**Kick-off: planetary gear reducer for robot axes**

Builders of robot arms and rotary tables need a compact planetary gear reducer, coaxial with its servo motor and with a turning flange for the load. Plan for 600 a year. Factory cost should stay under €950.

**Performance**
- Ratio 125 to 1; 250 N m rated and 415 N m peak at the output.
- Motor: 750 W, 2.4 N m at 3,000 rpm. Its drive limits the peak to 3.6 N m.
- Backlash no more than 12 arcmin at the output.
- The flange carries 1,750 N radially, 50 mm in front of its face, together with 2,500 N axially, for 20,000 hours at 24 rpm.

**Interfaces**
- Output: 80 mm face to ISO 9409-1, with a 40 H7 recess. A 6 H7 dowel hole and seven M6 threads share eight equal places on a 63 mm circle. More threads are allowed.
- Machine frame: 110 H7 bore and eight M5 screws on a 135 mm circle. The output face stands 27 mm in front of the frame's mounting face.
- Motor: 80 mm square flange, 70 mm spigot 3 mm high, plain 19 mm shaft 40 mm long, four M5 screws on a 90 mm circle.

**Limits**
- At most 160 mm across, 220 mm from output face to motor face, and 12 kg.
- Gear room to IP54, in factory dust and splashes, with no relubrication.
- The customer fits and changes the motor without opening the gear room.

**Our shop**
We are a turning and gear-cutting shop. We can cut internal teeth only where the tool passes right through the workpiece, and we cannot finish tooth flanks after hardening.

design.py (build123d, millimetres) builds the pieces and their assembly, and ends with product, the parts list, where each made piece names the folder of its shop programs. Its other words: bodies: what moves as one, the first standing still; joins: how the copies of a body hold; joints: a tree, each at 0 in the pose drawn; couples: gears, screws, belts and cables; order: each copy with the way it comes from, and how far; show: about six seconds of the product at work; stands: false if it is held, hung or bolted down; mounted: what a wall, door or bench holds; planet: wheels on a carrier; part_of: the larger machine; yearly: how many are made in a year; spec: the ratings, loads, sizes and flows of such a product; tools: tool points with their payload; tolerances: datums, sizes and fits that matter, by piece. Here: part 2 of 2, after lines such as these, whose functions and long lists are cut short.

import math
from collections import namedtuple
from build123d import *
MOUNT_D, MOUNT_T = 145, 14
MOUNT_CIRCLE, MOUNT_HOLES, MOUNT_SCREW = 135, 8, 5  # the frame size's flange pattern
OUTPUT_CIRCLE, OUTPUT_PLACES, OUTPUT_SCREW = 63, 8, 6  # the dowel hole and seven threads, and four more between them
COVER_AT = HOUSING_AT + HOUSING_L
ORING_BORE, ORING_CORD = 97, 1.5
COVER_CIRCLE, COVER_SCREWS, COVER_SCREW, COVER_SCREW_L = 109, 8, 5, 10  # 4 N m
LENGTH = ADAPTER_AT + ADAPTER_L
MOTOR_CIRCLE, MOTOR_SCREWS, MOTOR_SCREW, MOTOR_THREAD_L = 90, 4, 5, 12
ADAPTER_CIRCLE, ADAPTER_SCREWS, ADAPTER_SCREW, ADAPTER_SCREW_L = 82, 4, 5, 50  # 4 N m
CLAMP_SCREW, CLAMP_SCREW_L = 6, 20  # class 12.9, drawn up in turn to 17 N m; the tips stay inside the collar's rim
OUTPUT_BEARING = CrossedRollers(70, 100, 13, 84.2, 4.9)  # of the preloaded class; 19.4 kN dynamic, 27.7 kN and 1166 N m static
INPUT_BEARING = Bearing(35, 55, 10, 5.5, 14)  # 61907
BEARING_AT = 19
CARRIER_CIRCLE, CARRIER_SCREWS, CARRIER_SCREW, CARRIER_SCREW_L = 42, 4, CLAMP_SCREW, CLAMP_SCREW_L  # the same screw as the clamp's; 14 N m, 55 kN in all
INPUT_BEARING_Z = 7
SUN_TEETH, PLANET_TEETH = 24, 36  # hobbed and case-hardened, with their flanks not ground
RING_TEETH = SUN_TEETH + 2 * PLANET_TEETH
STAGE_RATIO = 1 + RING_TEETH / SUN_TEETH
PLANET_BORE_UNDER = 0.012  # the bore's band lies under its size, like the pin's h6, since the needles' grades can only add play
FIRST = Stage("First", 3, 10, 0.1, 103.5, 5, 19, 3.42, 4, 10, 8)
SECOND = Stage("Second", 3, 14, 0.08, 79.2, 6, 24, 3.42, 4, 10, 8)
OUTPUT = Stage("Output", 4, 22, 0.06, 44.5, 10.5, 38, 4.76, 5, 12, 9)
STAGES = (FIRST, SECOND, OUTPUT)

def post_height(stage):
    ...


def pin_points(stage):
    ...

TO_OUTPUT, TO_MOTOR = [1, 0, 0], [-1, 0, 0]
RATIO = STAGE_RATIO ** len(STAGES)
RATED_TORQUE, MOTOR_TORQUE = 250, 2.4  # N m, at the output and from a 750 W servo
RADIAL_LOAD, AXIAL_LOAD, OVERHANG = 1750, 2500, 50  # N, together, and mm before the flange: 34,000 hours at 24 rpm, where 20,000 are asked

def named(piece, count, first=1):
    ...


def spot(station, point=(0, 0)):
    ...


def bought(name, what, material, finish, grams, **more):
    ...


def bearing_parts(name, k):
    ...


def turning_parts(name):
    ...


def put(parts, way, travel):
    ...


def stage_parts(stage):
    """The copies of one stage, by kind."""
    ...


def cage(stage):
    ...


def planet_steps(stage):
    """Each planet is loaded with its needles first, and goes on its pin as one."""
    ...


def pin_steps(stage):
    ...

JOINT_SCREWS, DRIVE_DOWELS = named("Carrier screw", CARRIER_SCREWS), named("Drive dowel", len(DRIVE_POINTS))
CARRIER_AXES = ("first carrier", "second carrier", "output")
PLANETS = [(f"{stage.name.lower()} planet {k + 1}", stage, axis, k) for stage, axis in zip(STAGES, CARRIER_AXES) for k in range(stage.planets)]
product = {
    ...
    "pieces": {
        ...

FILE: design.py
        **bought("Collar circlip", "shaft circlip DIN 471 22 x 1.2, groove 21 x 1.3", "spring steel", "blackened spring steel", 1.5, flexible=True),
        **bought("Hub circlip", "shaft circlip DIN 471 35 x 1.5, groove 33 x 1.6", "spring steel", "blackened spring steel", 4, flexible=True),
        **bought("Thrust bush", "flanged sintered bush 8 x 12 x 8, flange 16 x 2", "sintered bronze SINT-A50, oil-soaked", "bronze, brass-coloured", 4.5),
        **bought("Dowel", "hardened dowel pin 4 m6 x 10, steel, ISO 8734", "hardened steel, 60 HRC", "ground steel", 1),
        **bought("Drive dowel", "hardened dowel pin 8 m6 x 30 with pull thread M5 and air flat, steel, ISO 8735", "hardened steel, 60 HRC", "ground steel", 10.2),
        "O-ring": {"bought": f"ORING {ORING_BORE}x{ORING_CORD}", "material": "rubber NBR", "finish": "black rubber"},
        "Cover screw": {"bought": f"ISO4762 M{COVER_SCREW}x{COVER_SCREW_L}"},
        "Adapter screw": {"bought": f"ISO4762 M{ADAPTER_SCREW}x{ADAPTER_SCREW_L}"},
        "Carrier screw": {"bought": f"ISO4762 M{CARRIER_SCREW}x{CARRIER_SCREW_L}", "finish": "zinc flake steel"},
        "Clamp screw": {"bought": f"ISO4762 M{CLAMP_SCREW}x{CLAMP_SCREW_L}", "finish": "zinc flake steel"},
        "Plate screw": {"bought": f"ISO10642 M{FIRST.screw}x{FIRST.screw_l}"},
        "Output plate screw": {"bought": f"ISO10642 M{OUTPUT.screw}x{OUTPUT.screw_l}"},
    },
    "bodies": {  # balls, rollers and needles roll at their own pace, between the two bodies
        "housing": ["Housing-1"],
        "input": ["Input hub-1", "First sun-1", "Hub circlip-1", "Clamp collar-1", "Collar circlip-1", *named("Clamp screw", 2), *turning_parts("Input bearing")],
        "first carrier": [*cage(FIRST), "Second sun-1"],
        "second carrier": [*cage(SECOND), "Output sun-1"],
        "output": [*cage(OUTPUT), "Output flange-1", "Output bearing inner ring-1", *JOINT_SCREWS, *DRIVE_DOWELS],
        **{name: [stage_parts(stage)["planets"][k], stage_parts(stage)["needles"][k]] for name, stage, axis, k in PLANETS},
    },
    "joins": [
        ["First sun-1", "Input hub-1", "press"], ["Second sun-1", "First carrier-1", "press"], ["Output sun-1", "Second carrier-1", "press"],
        ["Thrust bush-1", "Second sun-1", "press"], ["Thrust bush-2", "Output sun-1", "press"], ["Thrust bush-3", "Output carrier-1", "press"],
        *[[pin, stage_parts(stage)["carrier"], "press"] for stage in STAGES for pin in stage_parts(stage)["pins"]],
        *[[dowel, piece, "press"] for dowel in DRIVE_DOWELS for piece in ("Output flange-1", "Output carrier-1")],
        *[[ring, "Input hub-1", "press"] for ring in named("Input bearing inner ring", 2)],
        ["Output seal-1", "Bearing nut-1", "press"], ["Input seal-1", "Rear cover-1", "press"],
        ["Dowel-1", "Housing-1", "press"], ["Dowel-2", "Rear cover-1", "press"],
        # The circlips are sprung into their grooves with pliers
        ["Cover circlip-1", "Rear cover-1", "snap"], ["Hub circlip-1", "Input hub-1", "snap"], ["Collar circlip-1", "Input hub-1", "snap"],
        ["Clamp collar-1", "Input hub-1", "clamp"],
        # The nut and these screws are set with medium thread locker, and still come undone with a key
        ["Bearing nut-1", "Housing-1", "glue"],
        *[[screw, "Output flange-1", "glue"] for screw in JOINT_SCREWS],
        *[[screw, stage_parts(stage)["carrier"], "glue"] for stage in STAGES for screw in stage_parts(stage)["screws"]],
        *[[screw, "Housing-1", "glue"] for screw in named("Cover screw", COVER_SCREWS)],
        *[[screw, "Rear cover-1", "glue"] for screw in named("Adapter screw", ADAPTER_SCREWS)],
    ],
    "joints": [
        {"name": "input", "type": "hinge", "on": "housing", "moves": "input", "at": spot(COVER_AT + INPUT_BEARING_Z + INPUT_BEARING.width), "axis": TO_OUTPUT},
        # These two have no bearing in the housing: they float on their teeth, between the bushes
        {"name": "first carrier", "type": "hinge", "on": "housing", "moves": "first carrier", "at": spot(FIRST.floor_at), "axis": TO_OUTPUT},
        {"name": "second carrier", "type": "hinge", "on": "housing", "moves": "second carrier", "at": spot(SECOND.floor_at), "axis": TO_OUTPUT},
        {"name": "output", "type": "hinge", "on": "housing", "moves": "output", "at": spot(BEARING_AT + OUTPUT_BEARING.width / 2), "axis": TO_OUTPUT},
        *[{"name": name, "type": "hinge", "on": axis, "moves": name, "at": spot(stage.floor_at + post_height(stage) / 2, pin_points(stage)[k]), "axis": TO_OUTPUT}
          for name, stage, axis, k in PLANETS],
    ],
    "couples": [
        *[{"follows": axis, "drive": driver, "ratio": 1 / STAGE_RATIO, "between": [f"{stage.name} planet-1", f"{stage.name} sun-1"], "planet": True}
          for stage, axis, driver in zip(STAGES, CARRIER_AXES, ("input", *CARRIER_AXES))],
        *[{"follows": name, "drive": axis, "ratio": -RING_TEETH / PLANET_TEETH, "between": [stage_parts(stage)["planets"][k], "Housing-1"], "planet": True}
          for name, stage, axis, k in PLANETS],
    ],
    "order": [
        {"group": "output cage", "steps": [{"put": ["Output carrier-1"]}, put(DRIVE_DOWELS, TO_MOTOR, 35), *pin_steps(OUTPUT)]},
        {"group": "output stage", "steps": [
            {"put": ["Output flange-1"]}, put(["Output bearing outer ring-1", "Output bearing inner ring-1"], TO_MOTOR, 20),
            put("@output cage", TO_MOTOR, 20), put(JOINT_SCREWS, TO_MOTOR, 60), *planet_steps(OUTPUT)]},
        {"group": "nut", "steps": [{"put": ["Bearing nut-1"]}, put("O-ring-2", TO_MOTOR, 10)]},
        {"group": "second stage", "steps": [{"put": ["Second carrier-1"]}, put("Output sun-1", TO_OUTPUT, 12), *pin_steps(SECOND), *planet_steps(SECOND)]},
        {"group": "first stage", "steps": [{"put": ["First carrier-1"]}, put("Second sun-1", TO_OUTPUT, 12), *pin_steps(FIRST), *planet_steps(FIRST)]},
        {"group": "input shaft", "steps": [
            {"put": ["Input hub-1"]}, put("First sun-1", TO_OUTPUT, 15),
            put(bearing_parts("Input bearing", 1), TO_MOTOR, 65), put(bearing_parts("Input bearing", 2), TO_MOTOR, 55), put("Hub circlip-1", TO_MOTOR, 45)]},
        {"group": "cover", "steps": [
            {"put": ["Rear cover-1"]}, put("Dowel-2", TO_MOTOR, 20), put("@input shaft", TO_OUTPUT, 75), put("Cover circlip-1", TO_OUTPUT, 32),
            put("Input seal-1", TO_MOTOR, 43), put("O-ring-1", TO_OUTPUT, 25)]},
        {"put": ["Housing-1"]},
        put("Dowel-1", TO_MOTOR, 10),
        put("@output stage", TO_OUTPUT, 70),
        put("@nut", TO_OUTPUT, 22),
        put("Output seal-1", TO_OUTPUT, 15),
        put("@second stage", TO_MOTOR, 90),
        put("@first stage", TO_MOTOR, 55),
        put("@cover", TO_MOTOR, 30),
        put(named("Cover screw", COVER_SCREWS), TO_MOTOR, 20),
        put("Clamp collar-1", TO_MOTOR, 25),
        put("Collar circlip-1", TO_MOTOR, 10),
        put("Clamp screw-1", [0, -1, 0], 35),
        put("Clamp screw-2", [0, 1, 0], 35),
        put("Motor adapter-1", TO_MOTOR, 48),
        put(named("Adapter screw", ADAPTER_SCREWS), TO_MOTOR, 65),
    ],
    "show": [{"move": {"input": 180 * RATIO}, "seconds": 4, "steady": True}, {"move": {"input": 90 * RATIO}, "seconds": 2}],
    "tools": [{"on": "Output flange-1", "at": spot(0), "payload_kg": round(RADIAL_LOAD / 9.81)}],  # the flange's radial rating, as a weight
    "tolerances": {
        **{f"{stage.name} planet": {"features": [{"at": [0, 0, stage.width / 2], "size": [-PLANET_BORE_UNDER, 0]}]} for stage in STAGES},
        "together": [["Output flange", "Output carrier"]],
    },
    "stands": False,
    "mounted": ["Housing-1"],
    "part_of": "servo axis of a robot",
    "spec": {
        "size": [LENGTH, MOUNT_D, MOUNT_D],
        "grams": 10000,
        "ip": 54,  # of the gear room; the turning clamp's room is shut only by the motor and the user's two hole plugs
        "mates": [["Output flange-1", f"PCD {OUTPUT_CIRCLE}"], ["Housing-1", f"PCD {MOUNT_CIRCLE}"], ["Motor adapter-1", f"PCD {MOTOR_CIRCLE}"]],
        "work": [{"drive": "input", "by": "motor", "out": "output", "travel": 360 / RATIO, "newtons": 1000 * RATED_TORQUE, "rated": 1000 * MOTOR_TORQUE}],
        "loads": [
            {"joint": "output", "newton_metres": RATED_TORQUE},
            {"on": "Output flange-1", "newtons": RADIAL_LOAD, "way": [0, 0, -1], "at": spot(-OVERHANG)},
            {"on": "Output flange-1", "newtons": AXIAL_LOAD, "way": TO_MOTOR, "at": spot(0)},
        ],
    },
}
